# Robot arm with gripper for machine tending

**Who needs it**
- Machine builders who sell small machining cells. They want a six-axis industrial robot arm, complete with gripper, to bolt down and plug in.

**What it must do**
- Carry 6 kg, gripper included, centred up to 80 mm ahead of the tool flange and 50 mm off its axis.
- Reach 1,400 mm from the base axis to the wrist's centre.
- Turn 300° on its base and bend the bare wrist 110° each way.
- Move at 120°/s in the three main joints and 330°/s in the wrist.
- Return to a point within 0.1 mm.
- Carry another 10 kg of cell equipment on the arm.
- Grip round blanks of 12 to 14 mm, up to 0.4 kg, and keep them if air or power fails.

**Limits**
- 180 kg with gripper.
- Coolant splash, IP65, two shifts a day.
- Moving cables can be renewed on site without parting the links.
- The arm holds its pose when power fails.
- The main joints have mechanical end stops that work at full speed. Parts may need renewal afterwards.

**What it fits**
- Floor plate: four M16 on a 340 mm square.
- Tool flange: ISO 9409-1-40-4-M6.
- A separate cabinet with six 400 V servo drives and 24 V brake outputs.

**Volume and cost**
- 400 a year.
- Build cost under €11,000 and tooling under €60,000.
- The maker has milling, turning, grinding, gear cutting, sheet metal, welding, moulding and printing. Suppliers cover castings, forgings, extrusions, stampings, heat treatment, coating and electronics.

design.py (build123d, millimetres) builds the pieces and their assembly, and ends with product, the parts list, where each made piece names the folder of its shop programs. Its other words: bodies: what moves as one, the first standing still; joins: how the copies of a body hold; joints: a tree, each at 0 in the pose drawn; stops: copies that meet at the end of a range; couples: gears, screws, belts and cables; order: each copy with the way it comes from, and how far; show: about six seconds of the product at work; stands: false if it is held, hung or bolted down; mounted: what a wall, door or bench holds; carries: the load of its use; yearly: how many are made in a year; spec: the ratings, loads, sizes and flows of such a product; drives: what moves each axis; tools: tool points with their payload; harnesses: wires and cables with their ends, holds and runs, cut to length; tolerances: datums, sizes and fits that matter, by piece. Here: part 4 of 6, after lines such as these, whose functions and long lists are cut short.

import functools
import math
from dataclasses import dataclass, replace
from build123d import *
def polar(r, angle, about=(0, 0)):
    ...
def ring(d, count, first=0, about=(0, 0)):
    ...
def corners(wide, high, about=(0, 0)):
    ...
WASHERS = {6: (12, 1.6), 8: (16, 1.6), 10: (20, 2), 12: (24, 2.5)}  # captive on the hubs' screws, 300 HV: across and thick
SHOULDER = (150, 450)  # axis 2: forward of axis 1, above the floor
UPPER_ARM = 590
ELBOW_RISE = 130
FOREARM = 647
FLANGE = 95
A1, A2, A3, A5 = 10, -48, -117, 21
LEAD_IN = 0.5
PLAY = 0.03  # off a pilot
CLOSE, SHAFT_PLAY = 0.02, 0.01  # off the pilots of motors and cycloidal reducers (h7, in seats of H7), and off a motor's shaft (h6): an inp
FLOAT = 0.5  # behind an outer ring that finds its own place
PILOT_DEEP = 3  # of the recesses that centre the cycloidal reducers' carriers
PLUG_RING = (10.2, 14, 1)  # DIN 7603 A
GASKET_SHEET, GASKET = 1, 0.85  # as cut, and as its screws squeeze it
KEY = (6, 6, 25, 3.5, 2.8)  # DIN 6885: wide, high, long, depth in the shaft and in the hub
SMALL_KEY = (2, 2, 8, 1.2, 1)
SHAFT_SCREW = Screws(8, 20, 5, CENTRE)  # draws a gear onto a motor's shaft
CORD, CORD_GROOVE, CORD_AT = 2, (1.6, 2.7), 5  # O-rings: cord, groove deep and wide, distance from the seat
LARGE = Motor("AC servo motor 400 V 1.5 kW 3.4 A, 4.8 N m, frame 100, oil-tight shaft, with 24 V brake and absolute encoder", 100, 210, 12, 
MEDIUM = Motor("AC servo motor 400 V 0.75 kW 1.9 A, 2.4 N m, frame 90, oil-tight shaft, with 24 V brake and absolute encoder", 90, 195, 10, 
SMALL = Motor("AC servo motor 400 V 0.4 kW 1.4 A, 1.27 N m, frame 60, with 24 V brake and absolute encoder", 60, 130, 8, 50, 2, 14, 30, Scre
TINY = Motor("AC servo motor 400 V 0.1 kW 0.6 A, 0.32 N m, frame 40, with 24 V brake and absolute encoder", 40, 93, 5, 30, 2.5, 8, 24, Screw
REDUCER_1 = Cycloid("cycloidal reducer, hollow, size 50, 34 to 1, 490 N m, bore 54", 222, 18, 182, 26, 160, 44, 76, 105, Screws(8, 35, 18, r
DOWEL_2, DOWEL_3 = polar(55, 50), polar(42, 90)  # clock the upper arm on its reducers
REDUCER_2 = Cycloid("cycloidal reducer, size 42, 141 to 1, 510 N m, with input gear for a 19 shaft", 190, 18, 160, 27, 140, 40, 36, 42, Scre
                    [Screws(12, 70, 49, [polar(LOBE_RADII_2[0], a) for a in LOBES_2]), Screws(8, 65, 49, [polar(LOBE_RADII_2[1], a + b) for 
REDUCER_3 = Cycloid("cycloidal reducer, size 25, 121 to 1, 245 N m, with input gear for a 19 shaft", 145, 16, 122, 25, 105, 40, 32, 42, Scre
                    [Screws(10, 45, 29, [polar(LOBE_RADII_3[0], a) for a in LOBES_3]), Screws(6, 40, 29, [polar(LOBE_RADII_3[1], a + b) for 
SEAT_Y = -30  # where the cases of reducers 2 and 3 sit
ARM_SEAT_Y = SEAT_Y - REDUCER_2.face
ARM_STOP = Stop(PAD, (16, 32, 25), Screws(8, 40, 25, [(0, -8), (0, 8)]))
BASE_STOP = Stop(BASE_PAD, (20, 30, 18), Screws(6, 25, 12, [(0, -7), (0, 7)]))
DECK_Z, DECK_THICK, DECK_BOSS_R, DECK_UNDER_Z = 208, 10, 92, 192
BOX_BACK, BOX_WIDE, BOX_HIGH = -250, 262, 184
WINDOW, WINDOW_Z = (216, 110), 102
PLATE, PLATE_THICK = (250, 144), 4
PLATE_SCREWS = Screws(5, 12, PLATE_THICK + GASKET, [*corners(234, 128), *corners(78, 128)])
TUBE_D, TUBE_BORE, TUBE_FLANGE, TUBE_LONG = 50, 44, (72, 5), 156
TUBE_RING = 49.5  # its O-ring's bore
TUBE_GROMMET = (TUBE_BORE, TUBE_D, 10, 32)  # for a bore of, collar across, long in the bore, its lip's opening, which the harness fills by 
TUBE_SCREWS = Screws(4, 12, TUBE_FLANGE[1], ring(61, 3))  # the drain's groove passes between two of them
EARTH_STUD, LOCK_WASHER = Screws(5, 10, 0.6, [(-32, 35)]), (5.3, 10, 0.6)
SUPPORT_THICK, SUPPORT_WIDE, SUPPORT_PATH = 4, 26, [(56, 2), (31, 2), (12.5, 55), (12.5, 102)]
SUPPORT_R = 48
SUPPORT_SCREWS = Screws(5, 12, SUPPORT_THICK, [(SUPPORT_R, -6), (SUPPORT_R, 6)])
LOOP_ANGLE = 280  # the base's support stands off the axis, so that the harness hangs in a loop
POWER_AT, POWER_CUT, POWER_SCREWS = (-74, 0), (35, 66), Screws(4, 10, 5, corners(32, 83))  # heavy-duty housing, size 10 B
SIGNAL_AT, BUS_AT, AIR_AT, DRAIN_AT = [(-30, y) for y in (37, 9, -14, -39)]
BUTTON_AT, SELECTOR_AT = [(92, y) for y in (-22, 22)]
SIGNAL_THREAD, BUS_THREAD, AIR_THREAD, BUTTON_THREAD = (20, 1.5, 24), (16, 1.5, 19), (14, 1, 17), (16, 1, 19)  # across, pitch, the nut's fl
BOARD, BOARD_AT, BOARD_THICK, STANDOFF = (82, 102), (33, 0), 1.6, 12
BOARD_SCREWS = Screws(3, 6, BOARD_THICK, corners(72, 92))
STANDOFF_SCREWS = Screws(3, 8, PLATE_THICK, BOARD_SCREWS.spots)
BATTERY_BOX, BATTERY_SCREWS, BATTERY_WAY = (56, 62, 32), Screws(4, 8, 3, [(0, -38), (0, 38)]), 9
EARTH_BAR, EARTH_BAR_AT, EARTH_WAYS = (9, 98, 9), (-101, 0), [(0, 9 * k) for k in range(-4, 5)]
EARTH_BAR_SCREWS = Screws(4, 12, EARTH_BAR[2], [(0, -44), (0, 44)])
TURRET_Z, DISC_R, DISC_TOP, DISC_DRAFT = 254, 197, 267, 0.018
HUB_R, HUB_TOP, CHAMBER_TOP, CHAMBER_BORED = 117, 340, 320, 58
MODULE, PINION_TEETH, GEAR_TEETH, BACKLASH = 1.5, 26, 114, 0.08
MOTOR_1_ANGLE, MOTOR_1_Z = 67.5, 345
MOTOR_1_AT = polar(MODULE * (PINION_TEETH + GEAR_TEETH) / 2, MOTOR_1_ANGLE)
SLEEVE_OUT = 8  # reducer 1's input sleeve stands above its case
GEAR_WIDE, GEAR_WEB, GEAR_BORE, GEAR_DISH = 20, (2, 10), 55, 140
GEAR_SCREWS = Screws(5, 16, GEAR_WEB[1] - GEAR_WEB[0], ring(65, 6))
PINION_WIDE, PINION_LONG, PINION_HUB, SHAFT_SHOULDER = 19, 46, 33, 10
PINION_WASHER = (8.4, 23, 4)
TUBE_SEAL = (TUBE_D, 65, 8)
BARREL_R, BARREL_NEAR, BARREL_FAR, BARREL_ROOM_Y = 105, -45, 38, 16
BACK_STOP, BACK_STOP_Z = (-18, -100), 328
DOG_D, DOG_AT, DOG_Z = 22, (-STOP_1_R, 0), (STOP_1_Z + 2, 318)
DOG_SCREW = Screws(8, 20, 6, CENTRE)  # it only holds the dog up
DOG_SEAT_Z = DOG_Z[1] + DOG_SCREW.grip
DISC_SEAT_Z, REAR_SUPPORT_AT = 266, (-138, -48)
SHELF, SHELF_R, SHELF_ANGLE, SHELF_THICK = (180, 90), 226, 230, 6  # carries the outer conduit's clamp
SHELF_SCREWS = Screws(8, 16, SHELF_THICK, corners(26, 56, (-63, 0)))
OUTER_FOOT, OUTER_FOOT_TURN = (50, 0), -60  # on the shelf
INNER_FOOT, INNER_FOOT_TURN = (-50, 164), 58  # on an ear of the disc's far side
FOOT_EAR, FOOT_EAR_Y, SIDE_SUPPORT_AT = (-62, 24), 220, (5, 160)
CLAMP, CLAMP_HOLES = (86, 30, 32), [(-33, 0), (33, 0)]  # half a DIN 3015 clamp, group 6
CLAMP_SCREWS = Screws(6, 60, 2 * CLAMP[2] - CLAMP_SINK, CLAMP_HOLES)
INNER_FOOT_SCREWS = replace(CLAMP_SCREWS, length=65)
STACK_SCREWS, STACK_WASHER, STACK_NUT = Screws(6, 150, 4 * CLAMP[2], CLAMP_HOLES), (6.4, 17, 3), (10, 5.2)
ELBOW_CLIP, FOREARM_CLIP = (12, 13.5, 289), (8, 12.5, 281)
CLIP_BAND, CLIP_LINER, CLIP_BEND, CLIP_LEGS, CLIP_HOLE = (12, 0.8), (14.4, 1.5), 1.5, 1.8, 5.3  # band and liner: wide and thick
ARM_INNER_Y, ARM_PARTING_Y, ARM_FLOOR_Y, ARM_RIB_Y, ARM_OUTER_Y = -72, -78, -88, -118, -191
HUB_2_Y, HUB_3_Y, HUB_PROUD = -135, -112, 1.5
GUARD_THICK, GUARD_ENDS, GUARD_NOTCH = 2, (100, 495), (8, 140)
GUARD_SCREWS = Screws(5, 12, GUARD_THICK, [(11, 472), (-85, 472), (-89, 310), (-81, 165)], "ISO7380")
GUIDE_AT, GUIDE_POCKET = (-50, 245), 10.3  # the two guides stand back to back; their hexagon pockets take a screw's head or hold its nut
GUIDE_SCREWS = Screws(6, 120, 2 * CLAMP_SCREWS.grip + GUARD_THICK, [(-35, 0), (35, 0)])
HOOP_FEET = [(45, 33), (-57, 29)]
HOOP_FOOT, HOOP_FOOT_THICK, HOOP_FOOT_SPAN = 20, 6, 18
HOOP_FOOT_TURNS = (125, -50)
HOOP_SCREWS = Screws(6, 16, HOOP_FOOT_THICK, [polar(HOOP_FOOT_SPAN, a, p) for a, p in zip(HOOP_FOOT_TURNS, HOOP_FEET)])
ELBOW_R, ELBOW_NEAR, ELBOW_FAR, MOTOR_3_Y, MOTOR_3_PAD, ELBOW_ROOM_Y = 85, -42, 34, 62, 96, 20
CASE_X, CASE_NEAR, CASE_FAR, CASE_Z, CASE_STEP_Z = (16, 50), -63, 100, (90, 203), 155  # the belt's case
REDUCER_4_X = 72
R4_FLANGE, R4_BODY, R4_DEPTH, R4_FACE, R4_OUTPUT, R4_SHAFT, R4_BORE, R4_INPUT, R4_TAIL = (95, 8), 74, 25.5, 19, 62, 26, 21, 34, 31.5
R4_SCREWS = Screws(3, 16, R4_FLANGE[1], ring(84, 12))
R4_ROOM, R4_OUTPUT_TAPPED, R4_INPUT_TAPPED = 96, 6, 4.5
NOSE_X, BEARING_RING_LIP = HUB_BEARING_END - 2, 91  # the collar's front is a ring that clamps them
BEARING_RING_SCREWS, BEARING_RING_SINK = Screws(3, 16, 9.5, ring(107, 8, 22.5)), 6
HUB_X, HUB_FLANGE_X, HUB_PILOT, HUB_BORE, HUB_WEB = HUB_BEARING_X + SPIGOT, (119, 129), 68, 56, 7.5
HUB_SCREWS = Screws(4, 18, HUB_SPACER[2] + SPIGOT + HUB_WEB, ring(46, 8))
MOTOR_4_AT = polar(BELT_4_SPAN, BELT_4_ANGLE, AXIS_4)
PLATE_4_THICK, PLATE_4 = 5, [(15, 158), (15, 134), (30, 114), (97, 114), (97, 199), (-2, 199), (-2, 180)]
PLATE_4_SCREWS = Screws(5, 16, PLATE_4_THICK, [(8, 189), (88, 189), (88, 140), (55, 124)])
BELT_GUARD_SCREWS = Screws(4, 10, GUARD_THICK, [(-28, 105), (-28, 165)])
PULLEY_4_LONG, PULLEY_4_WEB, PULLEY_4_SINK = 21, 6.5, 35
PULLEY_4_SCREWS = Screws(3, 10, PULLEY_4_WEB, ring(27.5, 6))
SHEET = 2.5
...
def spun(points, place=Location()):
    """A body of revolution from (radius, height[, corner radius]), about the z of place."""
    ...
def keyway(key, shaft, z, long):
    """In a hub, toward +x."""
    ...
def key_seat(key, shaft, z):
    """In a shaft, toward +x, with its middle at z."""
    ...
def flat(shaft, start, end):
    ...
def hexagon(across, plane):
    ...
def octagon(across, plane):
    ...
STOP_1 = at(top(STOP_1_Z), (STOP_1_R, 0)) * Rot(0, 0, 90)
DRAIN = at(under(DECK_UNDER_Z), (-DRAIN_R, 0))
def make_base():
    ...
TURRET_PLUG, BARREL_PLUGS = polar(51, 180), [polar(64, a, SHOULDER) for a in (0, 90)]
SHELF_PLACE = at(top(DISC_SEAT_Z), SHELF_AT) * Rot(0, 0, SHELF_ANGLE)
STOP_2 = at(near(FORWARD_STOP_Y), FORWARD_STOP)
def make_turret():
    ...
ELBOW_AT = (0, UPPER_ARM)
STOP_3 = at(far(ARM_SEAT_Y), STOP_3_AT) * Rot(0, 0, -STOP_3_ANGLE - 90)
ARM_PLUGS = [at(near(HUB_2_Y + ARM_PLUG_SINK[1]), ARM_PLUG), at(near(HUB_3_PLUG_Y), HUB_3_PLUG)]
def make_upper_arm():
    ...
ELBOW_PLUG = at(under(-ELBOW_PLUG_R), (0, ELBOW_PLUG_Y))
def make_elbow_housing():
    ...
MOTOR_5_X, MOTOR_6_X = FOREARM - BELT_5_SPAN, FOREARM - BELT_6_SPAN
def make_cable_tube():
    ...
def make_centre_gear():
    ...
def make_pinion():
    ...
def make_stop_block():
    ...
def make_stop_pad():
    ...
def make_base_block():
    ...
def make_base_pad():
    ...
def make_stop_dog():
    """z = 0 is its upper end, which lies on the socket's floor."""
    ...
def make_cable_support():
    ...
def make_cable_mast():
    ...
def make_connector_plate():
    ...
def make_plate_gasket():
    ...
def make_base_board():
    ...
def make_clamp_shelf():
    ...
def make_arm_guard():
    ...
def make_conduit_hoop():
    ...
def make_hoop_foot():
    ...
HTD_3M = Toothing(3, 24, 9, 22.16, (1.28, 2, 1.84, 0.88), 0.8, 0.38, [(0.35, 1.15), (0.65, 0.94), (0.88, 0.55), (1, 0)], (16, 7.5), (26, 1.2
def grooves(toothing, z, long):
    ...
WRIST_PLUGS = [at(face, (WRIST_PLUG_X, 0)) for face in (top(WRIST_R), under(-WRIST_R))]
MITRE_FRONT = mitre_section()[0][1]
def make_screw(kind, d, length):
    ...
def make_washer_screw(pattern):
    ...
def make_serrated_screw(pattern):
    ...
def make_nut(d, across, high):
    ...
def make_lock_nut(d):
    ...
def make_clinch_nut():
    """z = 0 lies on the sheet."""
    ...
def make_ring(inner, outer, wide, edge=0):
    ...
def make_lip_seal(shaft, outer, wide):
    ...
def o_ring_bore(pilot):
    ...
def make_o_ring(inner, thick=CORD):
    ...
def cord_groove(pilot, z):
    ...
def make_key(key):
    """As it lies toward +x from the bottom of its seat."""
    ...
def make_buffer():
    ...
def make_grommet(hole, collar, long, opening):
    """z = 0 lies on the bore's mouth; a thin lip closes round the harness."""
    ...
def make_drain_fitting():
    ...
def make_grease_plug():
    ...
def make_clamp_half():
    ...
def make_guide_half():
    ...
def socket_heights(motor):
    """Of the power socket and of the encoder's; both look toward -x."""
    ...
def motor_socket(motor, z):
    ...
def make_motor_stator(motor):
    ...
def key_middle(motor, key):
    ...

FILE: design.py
def make_motor_rotor(motor, key=None):
    shoulder, pack = motor.pilot_high + (2 if key == KEY else 0.5), (motor.brake_at + motor.flange + 0.2, -motor.flange - 0.2)
    with BuildPart() as rotor:
        revolve(steps([(motor.shaft + 6, motor.encoder_at - motor.flange, pack[0]), (0.55 * motor.frame - 1, *pack), (motor.shaft + 6, pack[1], shoulder), (motor.shaft - SHAFT_PLAY, shoulder, motor.shaft_long)]))
        if key:
            key_seat(key, motor.shaft, key_middle(motor, key))
        else:
            flat(motor.shaft, shoulder + 2, motor.shaft_long)
        if key == KEY:
            tap(top(motor.shaft_long), SHAFT_SCREW)
    return rotor.part


def make_motor_brake(motor):
    """The magnet body, and the armature with its friction disc."""
    d, split_at = 0.8 * motor.frame, motor.brake_at - motor.flange
    with BuildPart() as brake:
        revolve(steps([(d, motor.encoder_at, split_at), (0.7 * d, split_at, split_at + 2), (d - 2, split_at + 2, motor.brake_at)], [(motor.shaft + 6.5, motor.encoder_at, motor.brake_at)]))
    return brake.part


def make_motor_encoder(motor):
    with BuildPart() as cap:
        extrude(octagon(motor.frame - 1, under(motor.encoder_at)), amount=motor.length + motor.encoder_at)
        chamfer(cap.faces().sort_by(Axis.Z)[0].edges(), motor.frame / 30)
        chamfer(cap.faces().sort_by(Axis.Z)[-1].edges(), 0.6)
        motor_socket(motor, socket_heights(motor)[1])
        bore(at(top(motor.encoder_at)), motor.shaft + 6.5, motor.flange + 0.5)
        bore(at(under(-motor.length)), motor.frame / 7, 3)
        flutes = on(under(motor.frame / 8 - motor.length), ring(0.88 * motor.frame, 4, 45))  # the cap's screws lie in its corners
        bore(flutes, motor.frame / 6, 0, above=motor.frame / 8)
        boss(flutes, motor.frame / 14, motor.frame / 25)
        extrude([place * hexagon(motor.frame / 33, top(motor.frame / 25)) for place in flutes], amount=-motor.frame / 40, mode=Mode.SUBTRACT)
    return cap.part


# Bought: reducers; their teeth, rollers and own seals are not drawn
def pin_ring(reducer):
    """Diameter and ends of the case's ring of pins, between the two main bearings."""
    return reducer.carrier - 12, -8, reducer.flange_high


def make_cycloid_case(reducer):
    low, high = -reducer.pilot_deep, reducer.face - 5
    d, start, end = pin_ring(reducer)
    with BuildPart() as case:
        revolve(steps([(reducer.pilot - CLOSE, low, 0), (reducer.flange, 0, reducer.flange_high), (reducer.pilot, reducer.flange_high, high)],
                      [(reducer.carrier + 0.1, low, start), (d + 0.4, start, end), (reducer.carrier + 0.1, end, high)], 1))
        cord_groove(reducer.pilot, -CORD_AT)
        drill(top(reducer.flange_high), reducer.screws)
    return case.part


def make_cycloid_carrier(reducer):
    low = 1 - reducer.pilot_deep
    d, start, end = pin_ring(reducer)
    with BuildPart() as carrier:
        revolve(steps([(reducer.carrier - PLAY, low, start - 0.1), (d, start - 0.1, end + 0.1), (reducer.carrier - PLAY, end + 0.1, reducer.face)],
                      [(reducer.sleeve + 0.1, low, start - 0.1), (reducer.sleeve + 10.4, start - 0.1, end + 0.1), (reducer.sleeve + 0.1, end + 0.1, reducer.face)]))
        if reducer.dowel:
            bore(at(top(reducer.face)), reducer.sleeve + 3, reducer.face - low)  # grease passes round the input gear
            bore(at(top(reducer.face), reducer.dowel), DOWEL[0], DOWEL[1] / 2 + 1, LEAD_IN)
        revolve(outline(corners(CORD_GROOVE[1], 2 * CORD_GROOVE[0], ((reducer.face_ring + CORD) / 2, reducer.face)), Plane.XZ), mode=Mode.SUBTRACT)
        for screws in reducer.output:
            tap(top(reducer.face), screws)
    return carrier.part


def make_input_sleeve(reducer):
    reach, (_, start, end) = reducer.pilot_deep + SLEEVE_OUT, pin_ring(reducer)
    with BuildPart() as sleeve:
        revolve(steps([(reducer.sleeve - PLAY, -reach, start), (reducer.sleeve + 10, start, end), (reducer.sleeve - PLAY, end, reducer.face - 6)]))
        bore(at(under(-reach)), TUBE_D + 4, reach + reducer.face)
        tap(under(-reach), GEAR_SCREWS)
    return sleeve.part


def make_input_gear(reducer, motor, seat):
    """On the motor's shaft, from its flange, which lies seat behind the reducer's; a screw draws it against the shaft's shoulder."""
    end, deep = seat + reducer.face - 6, motor.shaft_long - SHAFT_SHOULDER + 0.5
    with BuildPart() as gear:
        revolve(steps([(reducer.sleeve, SHAFT_SHOULDER, end)]))
        bore(at(under(SHAFT_SHOULDER)), motor.shaft, deep, LEAD_IN)
        keyway(KEY, motor.shaft, SHAFT_SHOULDER, deep)
        drill(top(motor.shaft_long + SHAFT_SCREW.grip), SHAFT_SCREW, sunk=end)
    return gear.part


def make_reducer_4_housing():
    high = R4_FACE - PILOT_DEEP - 1
    with BuildPart() as case:
        revolve(steps([(R4_BODY - PLAY, -R4_DEPTH, 0), (R4_FLANGE[0], 0, R4_FLANGE[1]), (R4_BODY, R4_FLANGE[1], high)], [(R4_SHAFT + 0.1, -R4_DEPTH, 2), (R4_OUTPUT + FLOAT, 2, high)]))
        drill(top(R4_FLANGE[1]), R4_SCREWS)
    return case.part


def make_reducer_4_output():
    """It has no bearing: the hub carries it, and it finds its place along the teeth."""
    with BuildPart() as disc:
        revolve(steps([(R4_OUTPUT - CLOSE, 2 + FLOAT, R4_FACE)], [(R4_SHAFT + FLOAT, 2 + FLOAT, R4_FACE)]))
        tap(top(R4_FACE), HUB_SCREWS, depth=R4_OUTPUT_TAPPED)
    return disc.part


def make_reducer_4_input():
    with BuildPart() as shaft:
        revolve(steps([(R4_INPUT - PLAY, -R4_TAIL, -R4_DEPTH - 0.1), (R4_SHAFT, -R4_DEPTH - 0.1, R4_FACE + 1)], [(R4_BORE, -R4_TAIL, R4_FACE + 1)]))
        tap(under(-R4_TAIL), PULLEY_4_SCREWS, depth=R4_INPUT_TAPPED)
    return shaft.part


R5_FACE = -CHEEK_SEAT_Y - R5_FACE_Y
R5_WAVE = (41, -6, 0)  # the wave generator: across, from, to


def make_reducer_5_housing():
    with BuildPart() as case:
        revolve(steps([(CHEEK_BORE - PLAY, -R5_DEPTH, 0), (R5_FLANGE[0], 0, R5_FLANGE[1])],
                      [(R5_OUTPUT + 0.1, -R5_DEPTH, -12), (R5_OUTPUT + 4.2, -12, -7), (R5_OUTPUT + 0.1, -7, 0.2), (HTD_3M.bore + 0.1, 0.2, 3.5), (24, 3.5, R5_FLANGE[1])], 0.3))
        drill(top(R5_FLANGE[1]), CHEEK_SCREWS)
    return case.part


def make_reducer_5_output():
    with BuildPart() as cup:
        revolve(steps([(R5_OUTPUT - PLAY, R5_FACE, -11.9), (R5_OUTPUT + 4, -11.9, -7.1), (R5_OUTPUT - PLAY, -7.1, 0)], edge=0.3))
        bore(at(top(0)), R5_WAVE[0] + 0.3, 0.2 - R5_WAVE[1])
        tap(under(R5_FACE), R5_SCREWS)
    return cup.part


def make_reducer_5_input():
    start = PULLEY_Y - CHEEK_SEAT_Y
    with BuildPart() as shaft:
        revolve(steps([R5_WAVE, (HTD_3M.bore - PLAY, 0, start + 20)], edge=0.3))
        flat(HTD_3M.bore, start + 1, start + 20)
    return shaft.part


def make_circular_spline():
    with BuildPart() as spline:
        revolve(steps([(R6_D - PLAY, R6_X - R6_WIDE, R6_X)], [(R6_PITCH_D, R6_X - R6_WIDE, R6_X)]))
        drill(top(R6_X), SPLINE_SCREWS)
    return spline.part


def make_flexspline():
    end = R6_X + R6_CUP
    r, boss_end = R6_PITCH_D / 2 - 0.15, end - R6_BOSS_THICK
    with BuildPart() as cup:
        revolve(outline([(R6_BORE / 2, end - 0.3), (R6_BORE / 2 + 0.3, end), (R6_BOSS / 2, end), (R6_BOSS / 2, end - 0.3), (r - 0.2, end - 0.3, 1.5), (r - 0.2, R6_X + 0.5), (r, R6_X), (r, R6_X - R6_WIDE), (r - 0.7, R6_X - R6_WIDE),
                         (r - 0.7, end - 0.8, 1), (R6_BOSS / 2, end - 0.8), (R6_BOSS / 2, boss_end), (R6_BORE / 2, boss_end)], Plane.XZ))
        drill(top(end), CUP_SCREWS)
        bore(on(top(end), CUP_DOWELS), CUP_DOWEL[0], R6_BOSS_THICK)
    return cup.part


def make_wave_generator():
    with BuildPart() as plug:
        revolve(steps([(R6_HUB[0], CARTRIDGE_X, R6_X - R6_WIDE + 0.3), (R6_PITCH_D - 1.9, R6_X - R6_WIDE + 0.3, R6_X)], [(BALL_BEARING[0], CARTRIDGE_X, R6_X)], 0.3))
        keyway(SMALL_KEY, BALL_BEARING[0], CARTRIDGE_X, R6_X - CARTRIDGE_X)
    return plug.part


# Bought: belts and pulleys
def make_belt(toothing, between):
    r = toothing.teeth * toothing.pitch / 2 / math.pi
    half = between + math.pi * r

    def point(s, h):
        way, s = (1, s) if s < half else (-1, s - half)
        x, y = (s, r + h) if s < between else polar(r + h, 90 - math.degrees((s - between) / r), (between, 0))
        return (x, y) if way > 0 else (between - x, -y)

    tooth = [(-u, depth) for u, depth in toothing.tooth[::-1]] + toothing.tooth
    inside = [point((k + 0.5) * toothing.pitch + u, -toothing.land - depth) for k in range(round(2 * half / toothing.pitch)) for u, depth in tooth]
    back = r + toothing.back
    with BuildPart() as belt:
        extrude(Face(outline(span((-back, between + back), (-back, back), back)).outer_wire(), [Wire.make_polygon(inside)]), amount=toothing.wide, dir=(0, 0, 1))
    return belt.part


def make_pulley(toothing, key=None):
    (hub, start), (across, thick) = toothing.hub, toothing.flange
    end = start + thick + toothing.face
    with BuildPart() as pulley:
        revolve(steps([(hub, 0, start), (across, start, start + thick), (toothing.tip, start + thick, end), (across, end, end + thick)], [(toothing.bore, 0, end + thick)], 0.3))
        grooves(toothing, start + thick, toothing.face)
        bore(at(front(hub / 2), (0, start / 2)), toothing.screw[0], hub / 2)
        if key:
            keyway(key, toothing.bore, 0, end + thick)
    return pulley.part


def make_set_screw(toothing):
    d, long = toothing.screw
    with BuildPart() as screw:
        revolve(steps([(d, -long, 0)]))
        extrude(hexagon(d / 2, Plane.XY), amount=-long / 2, mode=Mode.SUBTRACT)
    return screw.part


# Bought: on the connector plate, with z = 0 on its outer face
INSERT_DEEP, SOCKET_DEEP, PANEL_NUT = 16, 14, 3


def make_power_socket():
    with BuildPart() as socket:
        extrude(outline(rounded(corners(43, 93), 4)), amount=POWER_SCREWS.grip)
        extrude(outline(rounded(corners(43, 73), 5)), amount=28)
        extrude(outline(rounded(corners(36, 66), 3), top(28)), amount=-12, mode=Mode.SUBTRACT)
        extrude(outline(rounded(corners(POWER_CUT[0] - 1, POWER_CUT[1] - 1), 3)), amount=-INSERT_DEEP)
        for face in (front(21), rear(-21)):  # the pins of the locking levers
            boss(on(face, [(-20, 16), (20, 16)]), 6, 5)
        drill(top(POWER_SCREWS.grip), POWER_SCREWS)
    return socket.part


def make_panel_socket(thread, collar, nose, high, mouth):
    with BuildPart() as socket:
        revolve(steps([(thread[0], -SOCKET_DEEP, 0), (collar, 0, 3), (nose, 3, high)]))
        bore(at(top(high)), mouth, high - 3)
    return socket.part


def make_air_elbow(thread, collar, nose):
    """Its outlet looks toward -x."""
    high, long = AIR_ELBOW
    with BuildPart() as elbow:
        revolve(steps([(thread[0], -SOCKET_DEEP, 0), (collar, 0, 3), (nose, 3, high + nose / 2)]))
        boss(at(rear(0), (0, high)), nose - 2, long)
        bore(at(rear(-long), (0, high)), 4, long)
        bore(at(under(-SOCKET_DEEP)), 6, SOCKET_DEEP + high + 3)
    return elbow.part


def make_socket_cap():
    """z = 0 lies under its eyelet."""
    (hole, across, thick), (ball, pitch) = CAP_EYE, CAP_BEAD
    plumb, long = Pos(0, across / 2 + 1, ball / 2) * Rot(A3 - A2, 0, 0), CAP_BEADS * pitch
    with BuildPart() as cap:
        extrude(outline([(across / 2, -across / 2, 4.5), (across / 2, 2, 4), (1, across / 2 + 2), (-1, across / 2 + 2), (-across / 2, 2, 4), (-across / 2, -across / 2, 4.5)]), amount=thick)
        bore(at(top(thick)), hole, thick)
        boss(plumb, ball / 3, long)
        with Locations(*[plumb * Pos(0, 0, pitch * k + 0.5) for k in range(CAP_BEADS)]):
            Sphere(ball / 2)
        add(spun([(0, long), (3, long), (3, long + 3), (CAP[0] / 2, long + 3, 2), (CAP[0] / 2, long + CAP[1], 1), (6, long + CAP[1]), (6, long + 9), (0, long + 9)], plumb))
    return cap.part


def make_tie_plate():
    long, wide, thick = TIE_PLATE
    with BuildPart() as plate:
        extrude(outline(span((wide / 2 - long, wide / 2), (-wide / 2, wide / 2), 1.5)), amount=thick)
        bore(at(top(thick)), TIE_PLATE_SCREW.hole, thick)
        bore(on(top(thick), [(-TIE_PLATE_NECK, y) for y in (-wide / 2, wide / 2)]), 5, thick)
    return plate.part


def make_panel_nut(thread):
    return make_nut(thread[0], thread[2], PANEL_NUT)


def make_earth_bar():
    with BuildPart() as bar:
        Box(*EARTH_BAR, align=UP)
        bore(on(top(EARTH_BAR[2]), EARTH_WAYS), 4, EARTH_BAR[2] - 2)
        drill(top(EARTH_BAR[2]), EARTH_BAR_SCREWS)
    return bar.part


def make_battery_box():
    with BuildPart() as box:
        extrude(outline(rounded(corners(*BATTERY_BOX[:2]), 5)), amount=BATTERY_BOX[2])
        fillet(box.faces().sort_by(Axis.Z)[-1].edges(), 2)
        extrude(outline(rounded(corners(20, 88), 5)), amount=BATTERY_SCREWS.grip)
        boss(at(under(0)), BATTERY_WAY - 0.5, PLATE_THICK + 1)
        drill(top(BATTERY_SCREWS.grip), BATTERY_SCREWS)
    return box.part


# Bought: the cell's tooling
def make_fieldbus_node():
    """In the elbow's x and y, on the hood."""
    y0, y1 = NODE_Y
    section = [(y0 + 4, 0), (y0 + 4, 19), (y0, 21), (y0, 30), (y0 + 2, 31), (y0, 32), (y0, 38), (y0 + 5, 40), (y0 + 5, 44), (y0, 52), (y0, 72), (y0 + 2, 73), (y0 + 2, 79), (y0, 80), (y0, NODE_HIGH, 3), (y1, NODE_HIGH, 3), (y1, 0)]
    with BuildPart() as node:
        extrude(outline(section, front(NODE_X[0])), amount=NODE_X[1] - NODE_X[0])
        extrude(outline(span((y0 - 1.5, y1), (38, NODE_HIGH + 1), 2), front(NODE_X[1] - 4)), amount=4)
        add(drafted(outline(span((y0 + 3, y1 - 16), (36, NODE_HIGH - 2), 8), front(NODE_X[1])), NODE_CAP, draft=8))
        extrude(outline(rounded(corners(15, 15, (NODE_X[1] + 20, NODE_SOCKET_Z)), 2), near(y0 + 10)), amount=9)  # the window of its lamps
        extrude(outline(span((NODE_X[0] - 18, 12), (y0 - 3, 94), 5)), amount=VALVE_FOOT)
        for x in NODE_TIES:
            extrude(strip([(x - 8, y0 + 5), (x - 8, y0), (x + 8, y0), (x + 8, y0 + 5)], 1.5, top(NODE_TIE_Z)), amount=2.5, both=True)
        boss(on(near(y0), NODE_SOCKETS), 11, 3)
        bore(on(near(y0 - 3), NODE_SOCKETS), 7, 2)
        extrude(hexagon(26, Plane(at(rear(NODE_X[0]), NODE_GLAND))), amount=GLAND_LONG - 6)
        boss(at(rear(NODE_X[0]), NODE_GLAND), 20, GLAND_LONG)
        drill(top(VALVE_FOOT), VALVE_SCREWS)
    return node.part


def make_valve_block():
    with BuildPart() as block:
        extrude(outline(span(MANIFOLD_X, MANIFOLD_Y), top(VALVE_FOOT)), amount=MANIFOLD_HIGH - VALVE_FOOT)
        for y, _ in VALVE_PORTS:
            extrude(outline([(-40, MANIFOLD_HIGH), (MANIFOLD_X[1], MANIFOLD_HIGH), (MANIFOLD_X[1], VALVE_TOP, 4), (38, VALVE_TOP, 4), (38, 82), (-40, 82, 4)], near(y)), amount=9.5, both=True)
        boss(on(front(MANIFOLD_X[1]), VALVE_PORTS), *FITTING)
        boss(at(rear(MANIFOLD_X[0]), SUPPLY_PORT), FITTING[0] + 3, FITTING[1])
        boss(at(front(MANIFOLD_X[1]), SUPPLY_PORT), FITTING[0], 2 * FITTING[1])  # silencer
    return block.part


TIE_MOUNT_SEAT = at(far(GRIPPER[1] / 2), TIE_MOUNT_AT) * Rot(0, 0, -TIE_MOUNT_TURN)


def make_tie_mount():
    wide, thick = TIE_MOUNT
    with BuildPart() as mount:
        extrude(strip(TIE_MOUNT_PATH, thick, near(0)), amount=wide / 2, both=True)
        drill(top(thick), TIE_MOUNT_SCREW)
    return mount.part


def make_gripper_body():
    """z = 0 is its mounting face."""
    long, wide, high = GRIPPER
    with BuildPart() as body:
        Box(*GRIPPER, align=DOWN)
        chamfer(body.edges().filter_by(Axis.X), 1)
        bore(on(front(long / 2), [(way * y, z) for y, z in JAW_RODS for way in (1, -1)]), JAW_ROD + 0.06, long)
        for turn in (0, 180):  # the cylinders, in which the pistons stop
            bore(Rot(0, 0, turn) * at(rear(PISTON_X), JAW_RODS[0]), PISTON[0] + 0.06, PISTON[1] + STROKE)
        bore(at(top(JAW_RODS[1][1] + JAW_PINION[1] / 2 + 0.05)), JAW_PINION[0] + 0.1, JAW_PINION[1] + 0.1)
        bore(on(near(-wide / 2), [(-24, -15), (24, -15)]), 7, 4)
        for side in (near(-wide / 2), far(wide / 2)):
            extrude(outline(corners(long, SWITCH[1]), Plane(at(side, (0, SWITCH_AT[1])))), amount=-1, mode=Mode.SUBTRACT)
        boss(on(far(wide / 2), GRIPPER_PORTS), *FITTING)
        tap(far(wide / 2), TIE_MOUNT_SCREW, TIE_MOUNT_AT, TIE_MOUNT_TURN)
        tap(top(0), GRIPPER_SCREWS)
        tap(under(-high), PART_STOP_SCREWS)
    return body.part


def make_gripper_jaw():
    inner, step, outer = JAW_X
    with BuildPart() as jaw:
        extrude(outline([(inner, -2), (outer, -2), (outer, -GRIPPER[2]), (step, -GRIPPER[2]), (step, JAW_LOW), (inner, JAW_LOW)], near(0)), amount=JAW_WIDE / 2, both=True)
        boss(on(rear(inner), JAW_RODS), JAW_ROD, GRIPPER[0] - 2)
        boss(at(front(PISTON_X), JAW_RODS[0]), *PISTON)
        drill(front(step), FINGER_ARM_SCREWS, (0, JAW_LOW + FINGER_ARM[2] / 2))
    return jaw.part


def make_gripper_pinion():
    """Between the racks on the jaws' lower rods; its teeth are not drawn."""
    with BuildPart() as pinion:
        Cylinder(JAW_PINION[0] / 2, JAW_PINION[1])
    return pinion.part


def make_gripper_switch():
    with BuildPart() as switch:
        Box(*SWITCH, align=UP)
    return switch.part


def make_junction_box():
    with BuildPart() as box:
        extrude(outline(rounded(corners(*JUNCTION[:2]), 2)), amount=JUNCTION[2])
        drill(top(JUNCTION[2]), JUNCTION_SCREWS)
    return box.part


# Where the links and the units stand
def spin(angle):
    return Rot(0, 0, angle)


def lift(z):
    return Pos(0, 0, z)


FLIP = Rot(180, 0, 0)
BASE = spin(-A1)
TURRET = Location()
ARM = Pos(SHOULDER[0], 0, SHOULDER[1]) * Rot(0, A2, 0)
ELBOW = ARM * lift(UPPER_ARM) * Rot(0, -A3 - 90, 0)
FORE = ELBOW * lift(ELBOW_RISE)
WRIST = FORE * Pos(FOREARM, 0, 0) * Rot(0, A5, 0)

PANEL = BASE * at(rear(BOX_BACK - GASKET), (0, WINDOW_Z)) * spin(180)
PANEL_FACE = PANEL * lift(PLATE_THICK)
BOARD_PLACE = PANEL * at(under(-STANDOFF), BOARD_AT)
EARTH_BAR_PLACE = PANEL * at(under(0), EARTH_BAR_AT)
GEARS_1 = at(under(TURRET_Z))
MOTOR_1 = at(under(MOTOR_1_Z), MOTOR_1_AT)
ROTOR_1 = MOTOR_1 * spin(-MOTOR_1_ANGLE - 180 / PINION_TEETH)
CENTRE_GEAR = spin(MOTOR_1_ANGLE) * lift(TURRET_Z + REDUCER_1.pilot_deep + SLEEVE_OUT - GEAR_WEB[0])
GEARS_2 = at(near(SEAT_Y), SHOULDER)
MOTOR_2 = at(near(BARREL_FAR), SHOULDER)
GEARS_3 = ELBOW * at(near(SEAT_Y))
MOTOR_3 = ELBOW * at(near(MOTOR_3_Y))
GEARS_4 = FORE * at(front(REDUCER_4_X))
PLATE_4_PLACE = ELBOW * at(front(CASE_X[0] - PLATE_4_THICK))
MOTOR_4 = PLATE_4_PLACE * Pos(MOTOR_4_AT)
MOTOR_4_PULLEY = MOTOR_4 * lift(SMALL.pilot_high + 0.5)
HOLLOW_PULLEY = GEARS_4 * at(under(-R4_TAIL))
GEARS_5 = FORE * at(near(-CHEEK_SEAT_Y), (FOREARM, 0))
MOTOR_5 = FORE * at(near(-WRIST_PLATE_Y), (MOTOR_5_X, 0))
MOTOR_6 = FORE * at(far(WRIST_PLATE_Y), (MOTOR_6_X, 0))
CROSS = FORE * at(far(0), (FOREARM, 0))
TRUNNION = WRIST * at(far(0))
AXIS_6 = WRIST * at(front(0))
INPUT_6 = AXIS_6 * spin(A5 + 180 / MITRE_TEETH)
WRIST_PULLEYS = [MOTOR_5 * lift(PULLEY_Y - WRIST_PLATE_Y), GEARS_5 * lift(PULLEY_Y - CHEEK_SEAT_Y), MOTOR_6 * lift(PULLEY_Y - WRIST_PLATE_Y), CROSS * lift(PULLEY_Y)]
MITRE_SHAFTS = [CROSS, INPUT_6]
BALL_BEARINGS = [shaft * lift(z) for shaft in MITRE_SHAFTS for z in (BEARINGS_START, BEARINGS_END - BALL_BEARING[2])]
HUB = FORE * at(front(HUB_X))
LINK_DOWELS = [*[ARM * on(far(ARM_SEAT_Y), [spot], centre)[0] for spot, centre in ((DOWEL_2, (0, 0)), (DOWEL_3, ELBOW_AT))], FORE * at(front(ROOT_X), ROOT_DOWEL)]
COVERS = [FORE * FLIP, FORE]
PADS = [STOP_2, ARM * STOP_3]
HOOD_BACK = ELBOW * Pos(HOOD_X[0], 0, 0) * Rot(0, 90, 0)
SUPPORTS = [BASE * spin(LOOP_ANGLE) * at(under(DECK_UNDER_Z), (2 * SUPPORT_R, 0)) * spin(180), lift(HUB_TOP) * spin(-90),
            *[at(top(DISC_SEAT_Z), spot) * spin(90) for spot in (REAR_SUPPORT_AT, SIDE_SUPPORT_AT)], HOOD_BACK * at(top(SHEET), HOOD_SUPPORT_AT) * spin(90)]
SUPPORT_COPIES = [("Cable support", 1), ("Cable mast", 1), ("Cable support", 2), ("Cable support", 3), ("Cable support", 4)]
PLUGS = [at(top(HUB_TOP), TURRET_PLUG), *on(far(BARREL_FAR), BARREL_PLUGS), *[ARM * place for place in ARM_PLUGS], ELBOW * ELBOW_PLUG, *[WRIST * place for place in WRIST_PLUGS]]
FACE_RINGS = [gears * lift(reducer.face - CORD_GROOVE[0] / 2) for gears, reducer in ((GEARS_1, REDUCER_1), (GEARS_2, REDUCER_2), (GEARS_3, REDUCER_3))]
LIP_INSIDES = far(CASE_NEAR + SHEET), near(CASE_FAR - SHEET)
BRIDGE = FORE * at(near(-JOINT_Y), (BRIDGE_X, 0))

CLINCH_NUTS = [(sheet, frame * place) for sheet, frame, faces, pattern in (
    ("Hood back", ELBOW, LIP_INSIDES, BACK_SCREWS), ("Hood floor", ELBOW, LIP_INSIDES, FLOOR_SCREWS),
    ("Motor hood", ELBOW, [far(CASE_NEAR)], BRACKET_SCREWS), ("Motor hood", ELBOW, [far(CASE_FAR + SHEET)], HOOD_STUD),
    ("Conduit bracket", ELBOW, [rear(STAY_X - 1.5 * SHEET)], STAY_FOOT_SCREWS), ("Conduit bracket", ELBOW, [rear(BRACKET_BACK)], ELBOW_CLIP_SCREW),
    ("Conduit stay", ELBOW, [rear(STAY_X - SHEET / 2)], STAY_HEAD_SCREWS), ("Conduit stay", ELBOW, [front(BOX_X + SHEET / 2)], CAP_SCREW),
    ("Hood back", ELBOW, [front(HOOD_X[0] + SHEET)], TIE_PLATE_SCREW), ("Wire bridge", BRIDGE, [top(BRIDGE_THICK - BRIDGE_DEEP)], FOREARM_CLIP_SCREW))
    for face in faces for place in on(face, pattern.spots)]
CLIP_SPACER_PLACE = ELBOW * at(front(BRACKET_BACK + SHEET), *ELBOW_CLIP_SCREW.spots)
ELBOW_CLIP_PLACE = CLIP_SPACER_PLACE * spin(90) * Pos(-ELBOW_CLIP[1], 0, CLIP_SPACER[2])
FOREARM_CLIP_PLACE = BRIDGE * at(under(-BRIDGE_DEEP), *FOREARM_CLIP_SCREW.spots) * spin(90) * Pos(-FOREARM_CLIP[1], 0, 0)
EARTH_SEATS = [BASE * at(under(DECK_UNDER_Z), *EARTH_STUD.spots), ELBOW * at(near(CASE_FAR), *HOOD_STUD.spots)]
HEAD = ELBOW * Pos(STACK_X, STACK_Y, STACK_Z)
STACK = HEAD * Rot(0, STACK_TILT, 0) * at(far(0))
CLAMPS = [at(top(DISC_SEAT_Z), INNER_FOOT) * spin(INNER_FOOT_TURN), SHELF_PLACE * at(top(SHELF_THICK), OUTER_FOOT) * spin(OUTER_FOOT_TURN), STACK, STACK * lift(2 * CLAMP[2])]
GUIDES = [ARM * at(side, GUIDE_AT) for side in (near(ARM_OUTER_Y), far(ARM_OUTER_Y + GUARD_THICK))]
HALVES = [Location(), at(under(2 * CLAMP[2]))]
TIE_PLATE_PLACE = ELBOW * at(rear(HOOD_X[0]), *TIE_PLATE_SCREW.spots)
CAP_PLACE = ELBOW * at(rear(BOX_X - SHEET / 2), *CAP_SCREW.spots)
HOOP_TURN = math.degrees(math.atan2(HOOP_FEET[1][1] - HOOP_FEET[0][1], HOOP_FEET[1][0] - HOOP_FEET[0][0]))
VALVES = ELBOW * lift(HOOD_TOP)
HAND = WRIST * Pos(GRIPPER_X, 0, -ADAPTER_DROP - CARRIER_THICK)
JAWS = [HAND, HAND * spin(180)]
SWITCHES = [HAND * at(side, SWITCH_AT) for side in (near(1 - GRIPPER[1] / 2), far(GRIPPER[1] / 2 - 1))]
BUS_SOCKETS = [PANEL_FACE * Pos(BUS_AT), HEAD * at(under(USER_Z), USER_BUS_AT)]
AIR_UNIONS = [PANEL_FACE * Pos(AIR_AT), HEAD * at(under(USER_Z), USER_AIR_AT)]
PANEL_PARTS = {  # spot, thread, collar, nose, height, mouth
    "Signal socket": (SIGNAL_AT, SIGNAL_THREAD, 27, 23, 22, 18),
    "Fieldbus socket": (BUS_AT, BUS_THREAD, 19, 12, 14, 8),
    "Air union": (AIR_AT, AIR_THREAD, 18, 12, 16, 8),
    "Brake button": (BUTTON_AT, BUTTON_THREAD, 18, 16, 4, 12),
    "Brake selector": (SELECTOR_AT, BUTTON_THREAD, 20, 16, 18, 3),
    "Drain union": (DRAIN_AT, BUS_THREAD, 20, 14, 18, 8),
}


def group(screws, frames, face, about=(0, 0), turn=0):
    return screws, [frame * place for frame in (frames if isinstance(frames, list) else [frames]) for place in on(face, screws.spots, about, turn)]


SCREWS = {
    "Centre gear screw": group(GEAR_SCREWS, CENTRE_GEAR, top(GEAR_WEB[1])),
    "Reducer 1 screw": group(REDUCER_1.screws, GEARS_1, top(REDUCER_1.flange_high)),
    "Deck screw": group(REDUCER_1.output[0], BASE, under(DECK_UNDER_Z)),
    "Tube screw": group(TUBE_SCREWS, BASE, under(DECK_UNDER_Z)),
    "Support screw": group(SUPPORT_SCREWS, SUPPORTS[:4], top(SUPPORT_THICK)),
    "Hood support screw": group(HOOD_SUPPORT_SCREWS, SUPPORTS[4], under(-SHEET)),
    "Pad screw": group(ARM_STOP.screws, PADS, ARM_STOP.heads),
    "Base pad screw": group(BASE_STOP.screws, BASE * STOP_1, BASE_STOP.heads),
    "Earth stud": (EARTH_STUD, [seat * lift(EARTH_STUD.grip) for seat in EARTH_SEATS]),
    "Earth bar screw": group(EARTH_BAR_SCREWS, EARTH_BAR_PLACE, top(EARTH_BAR[2])),
    "Plate screw": group(PLATE_SCREWS, PANEL_FACE, top(0)),
    "Power socket screw": group(POWER_SCREWS, PANEL_FACE, top(POWER_SCREWS.grip), POWER_AT),
    "Battery box screw": group(BATTERY_SCREWS, PANEL_FACE, top(BATTERY_SCREWS.grip), BOARD_AT),
    "Standoff screw": group(STANDOFF_SCREWS, PANEL_FACE, top(0), BOARD_AT),
    "Board screw": group(BOARD_SCREWS, BOARD_PLACE, top(BOARD_THICK)),
    "Pinion screw": group(SHAFT_SCREW, ROTOR_1, top(LARGE.shaft_long + SHAFT_SCREW.grip)),
    "Input gear screw": group(SHAFT_SCREW, [MOTOR_2 * lift(LARGE.shaft_long), MOTOR_3 * lift(MEDIUM.shaft_long)], top(SHAFT_SCREW.grip)),
    "Large motor screw": group(LARGE.screws, [MOTOR_1, MOTOR_2], under(-LARGE.flange)),
    "Dog screw": group(DOG_SCREW, TURRET, top(DOG_SEAT_Z), DOG_AT),
    "Shelf screw": group(SHELF_SCREWS, SHELF_PLACE, top(SHELF_THICK)),
    "Inner clamp screw": group(INNER_FOOT_SCREWS, CLAMPS[0], top(CLAMP_SCREWS.grip)),
    "Clamp screw": group(CLAMP_SCREWS, CLAMPS[1], top(CLAMP_SCREWS.grip)),
    "Reducer 2 screw": group(REDUCER_2.screws, GEARS_2, top(REDUCER_2.flange_high)),
    **{f"{joint} screw M{pattern.d}": group(pattern, ARM, near(ARM_SEAT_Y - pattern.grip - WASHERS[pattern.d][1]), centre)
       for joint, reducer, centre in (("Shoulder", REDUCER_2, (0, 0)), ("Elbow", REDUCER_3, ELBOW_AT)) for pattern in reducer.output},
    "Guard screw": group(GUARD_SCREWS, ARM, near(ARM_OUTER_Y)),
    "Hoop screw": group(HOOP_SCREWS, ARM, near(HUB_2_Y - HOOP_FOOT_THICK)),
    "Reducer 3 screw": group(REDUCER_3.screws, GEARS_3, top(REDUCER_3.flange_high)),
    "Motor 3 screw": group(MEDIUM.screws, MOTOR_3, under(-MEDIUM.flange)),
    "Reducer 4 screw": group(R4_SCREWS, GEARS_4, top(R4_FLANGE[1])),
    "Hollow pulley screw": group(PULLEY_4_SCREWS, HOLLOW_PULLEY, top(PULLEY_4_WEB)),
    "Motor 4 screw": group(SMALL.screws, MOTOR_4, under(-SMALL.flange)),
    "Motor 4 plate screw": group(PLATE_4_SCREWS, PLATE_4_PLACE, under(0)),
    "Belt guard screw": group(BELT_GUARD_SCREWS, ELBOW, rear(CASE_X[0] - GUARD_THICK)),
    "Hood near screw": group(HOOD_NEAR_SCREWS, ELBOW, near(CASE_NEAR - 2 * SHEET)),
    "Hood far screw": group(HOOD_FAR_SCREWS, ELBOW, far(CASE_FAR + SHEET)),
    "Hood lid screw": (BACK_SCREWS, [ELBOW * place for side in (near(CASE_NEAR - SHEET), far(CASE_FAR + SHEET)) for place in on(side, BACK_SCREWS.spots + FLOOR_SCREWS.spots)]),
    "Bracket screw": group(BRACKET_SCREWS, ELBOW, near(CASE_NEAR - 2 * SHEET)),
    "Stay screw": (STAY_HEAD_SCREWS, [ELBOW * place for place in on(front(STAY_X + 1.5 * SHEET), STAY_HEAD_SCREWS.spots) + on(front(STAY_X + SHEET / 2), STAY_FOOT_SCREWS.spots)]),
    "Elbow clip screw": group(ELBOW_CLIP_SCREW, ELBOW, front(BRACKET_BACK + SHEET + ELBOW_CLIP_SCREW.grip)),
    "Stack screw": group(STACK_SCREWS, STACK, under(-2 * SHEET)),
    "Guide screw": group(GUIDE_SCREWS, GUIDES[0], top(CLAMP_SCREWS.grip)),
    "Tie plate screw": group(TIE_PLATE_SCREW, ELBOW, rear(HOOD_X[0] - TIE_PLATE[2])),
    "Cap chain screw": group(CAP_SCREW, ELBOW, rear(BOX_X - SHEET / 2 - CAP_EYE[2])),
    "Valve screw": group(VALVE_SCREWS, VALVES, top(VALVE_FOOT)),
    "Bearing ring screw": group(BEARING_RING_SCREWS, FORE, front(NOSE_X + BEARING_RING_SCREWS.grip)),
    "Hub screw": group(HUB_SCREWS, FORE, front(HUB_X + HUB_WEB)),
    "Forearm screw": group(ROOT_SCREWS, FORE, front(ROOT_X + ROOT_SCREWS.grip + WASHERS[ROOT_SCREWS.d][1])),
    "Wrist motor screw": group(TINY.screws, [MOTOR_5, MOTOR_6], under(-TINY.flange)),
    "Wrist plate screw": group(WRIST_PLATE_SCREWS, [MOTOR_5, MOTOR_6], top(WRIST_PLATE_THICK)),
    "Bridge screw": group(BRIDGE_SCREWS, BRIDGE, top(BRIDGE_THICK)),
    "Forearm clip screw": group(FOREARM_CLIP_SCREW, BRIDGE, under(-BRIDGE_DEEP - CLIP_LEGS)),
    "Cover screw": group(COVER_SCREWS, COVERS, far(COVER_SEAT_Y)),
    "Cheek screw": group(CHEEK_SCREWS, [GEARS_5, CROSS * lift(CHEEK_SEAT_Y)], top(R5_FLANGE[1])),
    "Wrist body screw": group(R5_SCREWS, WRIST, far(R5_FACE_Y + R5_SCREWS.grip)),
    "Trunnion screw": group(TRUNNION_SCREWS, TRUNNION, top(WRIST_Y)),
    "Spline screw": group(SPLINE_SCREWS, AXIS_6, top(R6_X)),
    "Mitre screw": group(MITRE_SCREW, MITRE_SHAFTS, under(MITRE_FRONT - MITRE_WASHER[2])),
    "Nose screw": group(NOSE_SCREWS, AXIS_6, top(WRIST_FACE_X + NOSE_SCREWS.grip)),
    "Cup screw": group(CUP_SCREWS, AXIS_6, under(R6_X + R6_CUP - R6_BOSS_THICK)),
    "Wave generator screw": group(WAVE_SCREW, INPUT_6, top(R6_X + WAVE_WASHER[2])),
    "Tool screw": group(TOOL_SCREWS, AXIS_6, top(FLANGE + TOOL_SCREWS.grip)),
    "Gripper plate screw": group(CARRIER_SCREWS, WRIST, under(-ADAPTER_DROP - CARRIER_THICK)),
    "Gripper screw": group(GRIPPER_SCREWS, HAND, top(CARRIER_THICK)),
    "Junction screw": group(JUNCTION_SCREWS, HAND, top(CARRIER_THICK + JUNCTION[2])),
    "Tie mount screw": group(TIE_MOUNT_SCREW, HAND * TIE_MOUNT_SEAT, top(TIE_MOUNT[1])),
    "Part stop screw": group(PART_STOP_SCREWS, HAND, under(-GRIPPER[2] - PART_STOP_SCREWS.grip)),
    "Finger arm screw": group(FINGER_ARM_SCREWS, JAWS, front(JAW_X[1]), (0, JAW_LOW + FINGER_ARM[2] / 2)),
    "Finger screw": group(FINGER_SCREWS, JAWS, top(JAW_LOW + FINGER_SCREWS.grip)),
}


def each(places, piece):
    return [place * piece for place in places]


def screws(name):
    pattern, places = SCREWS[name]
    return each(places, make_screw(pattern.kind, pattern.d, pattern.length))


def washer_screws(name):
    pattern, places = SCREWS[name]
    return each(places, make_washer_screw(pattern))


def serrated_screws(name):
    pattern, places = SCREWS[name]
    return each(places, make_serrated_screw(pattern))


def keyed(rotor, motor, key):
    return rotor * Pos(motor.shaft / 2 - key[3], 0, key_middle(motor, key))


def set_screw(pulley, toothing, seat):
    return pulley * at(front(seat + toothing.screw[1]), (0, toothing.hub[1] / 2))


def belted(pulley, toothing):
    return pulley * lift(toothing.middle - toothing.wide / 2)


if __name__ == "__main__":
    assembly = Compound(children=[
        BASE * make_base(),  # Base-1
        BASE * lift(DECK_UNDER_Z) * make_cable_tube(),  # Cable tube-1
        *each([SUPPORTS[0], *SUPPORTS[2:]], make_cable_support()),  # Cable support
        SUPPORTS[1] * make_cable_mast(),  # Cable mast-1
        *each([SUPPORTS[4] * place for place in on(top(SUPPORT_THICK), SUPPORT_SCREWS.spots)], make_lock_nut(SUPPORT_SCREWS.d)),  # Support nut
        BASE * lift(DECK_UNDER_Z + TUBE_FLANGE[1] + CORD_GROOVE[1] / 2) * make_o_ring(TUBE_RING),  # Tube O-ring-1
        BASE * STOP_1 * make_base_block(),  # Base block-1
        BASE * STOP_1 * make_base_pad(),  # Base pad-1
        *each(PADS, make_stop_block()),  # Stop block
        *each(PADS, make_stop_pad()),  # Stop pad
        at(top(BACK_STOP_Z), BACK_STOP) * make_buffer(),  # Back buffer-1
        BASE * lift(DECK_UNDER_Z + TUBE_LONG) * make_grommet(*TUBE_GROMMET),  # Tube grommet-1
        BASE * DRAIN * make_drain_fitting(),  # Drain fitting-1
        *each(EARTH_SEATS, make_ring(*LOCK_WASHER)),  # Earth lock washer
        EARTH_BAR_PLACE * make_earth_bar(),  # Earth bar-1
        PANEL * lift(-GASKET) * make_plate_gasket(),  # Plate gasket-1
        PANEL * make_connector_plate(),  # Connector plate-1
        PANEL_FACE * Pos(POWER_AT) * make_power_socket(),  # Power socket-1
        PANEL_FACE * Pos(SIGNAL_AT) * make_panel_socket(*PANEL_PARTS["Signal socket"][1:]),  # Signal socket-1
        *each(BUS_SOCKETS, make_panel_socket(*PANEL_PARTS["Fieldbus socket"][1:])),  # Fieldbus socket
        AIR_UNIONS[0] * make_panel_socket(*PANEL_PARTS["Air union"][1:]),  # Air union-1
        AIR_UNIONS[1] * make_air_elbow(*PANEL_PARTS["Air union"][1:4]),  # Air elbow-1
        PANEL_FACE * Pos(BUTTON_AT) * make_panel_socket(*PANEL_PARTS["Brake button"][1:]),  # Brake button-1
        PANEL_FACE * Pos(SELECTOR_AT) * make_panel_socket(*PANEL_PARTS["Brake selector"][1:]),  # Brake selector-1
        PANEL_FACE * Pos(DRAIN_AT) * make_panel_socket(*PANEL_PARTS["Drain union"][1:]),  # Drain union-1
        PANEL * at(under(0), SIGNAL_AT) * make_panel_nut(SIGNAL_THREAD),  # Panel nut M20-1
        *each([PANEL * at(under(0), BUS_AT), BUS_SOCKETS[1] * at(under(-SHEET)), PANEL * at(under(0), DRAIN_AT)], make_panel_nut(BUS_THREAD)),  # Panel nut M16
        *each([PANEL * at(under(0), AIR_AT), AIR_UNIONS[1] * at(under(-SHEET))], make_panel_nut(AIR_THREAD)),  # Panel nut M14
        *each([PANEL * place for place in on(under(0), [BUTTON_AT, SELECTOR_AT])], make_panel_nut(BUTTON_THREAD)),  # Panel nut M16 fine
        PANEL_FACE * Pos(BOARD_AT) * make_battery_box(),  # Battery box-1
        *each([PANEL * place for place in on(under(0), BOARD_SCREWS.spots, BOARD_AT)], make_nut(BOARD_SCREWS.d, 5.5, STANDOFF)),  # Standoff
        BOARD_PLACE * make_base_board(),  # Base board-1
        GEARS_1 * make_cycloid_case(REDUCER_1),  # Reducer 1 case-1
        BASE * GEARS_1 * make_cycloid_carrier(REDUCER_1),  # Reducer 1 carrier-1
        spin(MOTOR_1_ANGLE) * GEARS_1 * make_input_sleeve(REDUCER_1),  # Reducer 1 input-1
        GEARS_1 * lift(-CORD_AT) * make_o_ring(o_ring_bore(REDUCER_1.pilot)),  # Reducer 1 O-ring-1
        FACE_RINGS[0] * make_o_ring(REDUCER_1.face_ring),  # Deck O-ring-1
        CENTRE_GEAR * make_centre_gear(),  # Centre gear-1
        TURRET * make_turret(),  # Turret-1
        at(under(HUB_TOP)) * make_lip_seal(*TUBE_SEAL),  # Tube seal-1
        at(under(DOG_Z[1]), DOG_AT) * make_stop_dog(),  # Stop dog-1
        SHELF_PLACE * make_clamp_shelf(),  # Clamp shelf-1
        *each([MOTOR_1, MOTOR_2], make_motor_stator(LARGE)),  # Large motor stator
        *each([MOTOR_1, MOTOR_2], make_motor_brake(LARGE)),  # Large motor brake
        *each([MOTOR_1, MOTOR_2], make_motor_encoder(LARGE)),  # Large motor encoder
        *each([ROTOR_1, MOTOR_2], make_motor_rotor(LARGE, KEY)),  # Large motor rotor
        *each([motor * lift(LARGE.pilot_high / 2) for motor in (MOTOR_1, MOTOR_2)], make_o_ring(o_ring_bore(LARGE.pilot))),  # Large motor O-ring
        *each([keyed(ROTOR_1, LARGE, KEY), keyed(MOTOR_2, LARGE, KEY), keyed(MOTOR_3, MEDIUM, KEY)], make_key(KEY)),  # Motor key
        ROTOR_1 * lift(SHAFT_SHOULDER) * make_pinion(),  # Pinion-1
        ROTOR_1 * lift(SHAFT_SHOULDER + PINION_LONG) * make_ring(*PINION_WASHER),  # Pinion washer-1
        GEARS_2 * make_cycloid_case(REDUCER_2),  # Reducer 2 case-1
        ARM * at(near(SEAT_Y)) * make_cycloid_carrier(REDUCER_2),  # Reducer 2 carrier-1
        MOTOR_2 * make_input_gear(REDUCER_2, LARGE, BARREL_FAR - SEAT_Y),  # Reducer 2 input-1
        GEARS_2 * lift(-CORD_AT) * make_o_ring(o_ring_bore(REDUCER_2.pilot)),  # Reducer 2 O-ring-1
        *each(FACE_RINGS[1:], make_o_ring(REDUCER_2.face_ring)),  # Arm O-ring
        *each(PLUGS, make_ring(*PLUG_RING)),  # Copper washer
        *each([seat * lift(PLUG_RING[2]) for seat in PLUGS], make_grease_plug()),  # Grease plug
        ARM * make_upper_arm(),  # Upper arm-1
        ARM * Pos(0, ARM_OUTER_Y + GUARD_THICK, 0) * make_arm_guard(),  # Arm guard-1
        *each([ARM * at(near(HUB_2_Y), spot) * spin(turn) for spot, turn in zip(HOOP_FEET, HOOP_FOOT_TURNS)], make_hoop_foot()),  # Hoop foot
        ARM * at(near(HUB_2_Y), HOOP_FEET[0]) * spin(HOOP_TURN) * make_conduit_hoop(),  # Conduit hoop-1
        *each([clamp * half for clamp in CLAMPS for half in HALVES], make_clamp_half()),  # Clamp half
        *each([guide * half for guide in GUIDES for half in HALVES], make_guide_half()),  # Guide half
        *each([GUIDES[1] * place for place in on(top(CLAMP_SCREWS.grip), GUIDE_SCREWS.spots)], make_lock_nut(CLAMP_SCREWS.d)),  # Clamp nut

        *each([STACK * place for place in on(top(STACK_SCREWS.grip + STACK_WASHER[2]), CLAMP_HOLES)], make_nut(STACK_SCREWS.d, *STACK_NUT)),  # Stack nut
        *each([STACK * place for place in on(top(STACK_SCREWS.grip), CLAMP_HOLES)], make_ring(*STACK_WASHER)),  # Stack washer
        *each([VALVES * place for place in on(under(-SHEET), VALVE_SCREWS.spots)], make_lock_nut(VALVE_SCREWS.d)),  # Valve nut
        *each([place for _, place in CLINCH_NUTS], make_clinch_nut()),  # Clinch nut
        ELBOW * make_elbow_housing(),  # Elbow housing-1
        GEARS_3 * make_cycloid_case(REDUCER_3),  # Reducer 3 case-1
        ARM * at(near(SEAT_Y), ELBOW_AT) * make_cycloid_carrier(REDUCER_3),  # Reducer 3 carrier-1
        MOTOR_3 * make_input_gear(REDUCER_3, MEDIUM, MOTOR_3_Y - SEAT_Y),  # Reducer 3 input-1
        GEARS_3 * lift(-CORD_AT) * make_o_ring(o_ring_bore(REDUCER_3.pilot)),  # Reducer 3 O-ring-1
        MOTOR_3 * make_motor_stator(MEDIUM),  # Motor 3 stator-1
        MOTOR_3 * make_motor_brake(MEDIUM),  # Motor 3 brake-1
        MOTOR_3 * make_motor_encoder(MEDIUM),  # Motor 3 encoder-1
        MOTOR_3 * make_motor_rotor(MEDIUM, KEY),  # Motor 3 rotor-1
        MOTOR_3 * lift(MEDIUM.pilot_high / 2) * make_o_ring(o_ring_bore(MEDIUM.pilot)),  # Motor 3 O-ring-1
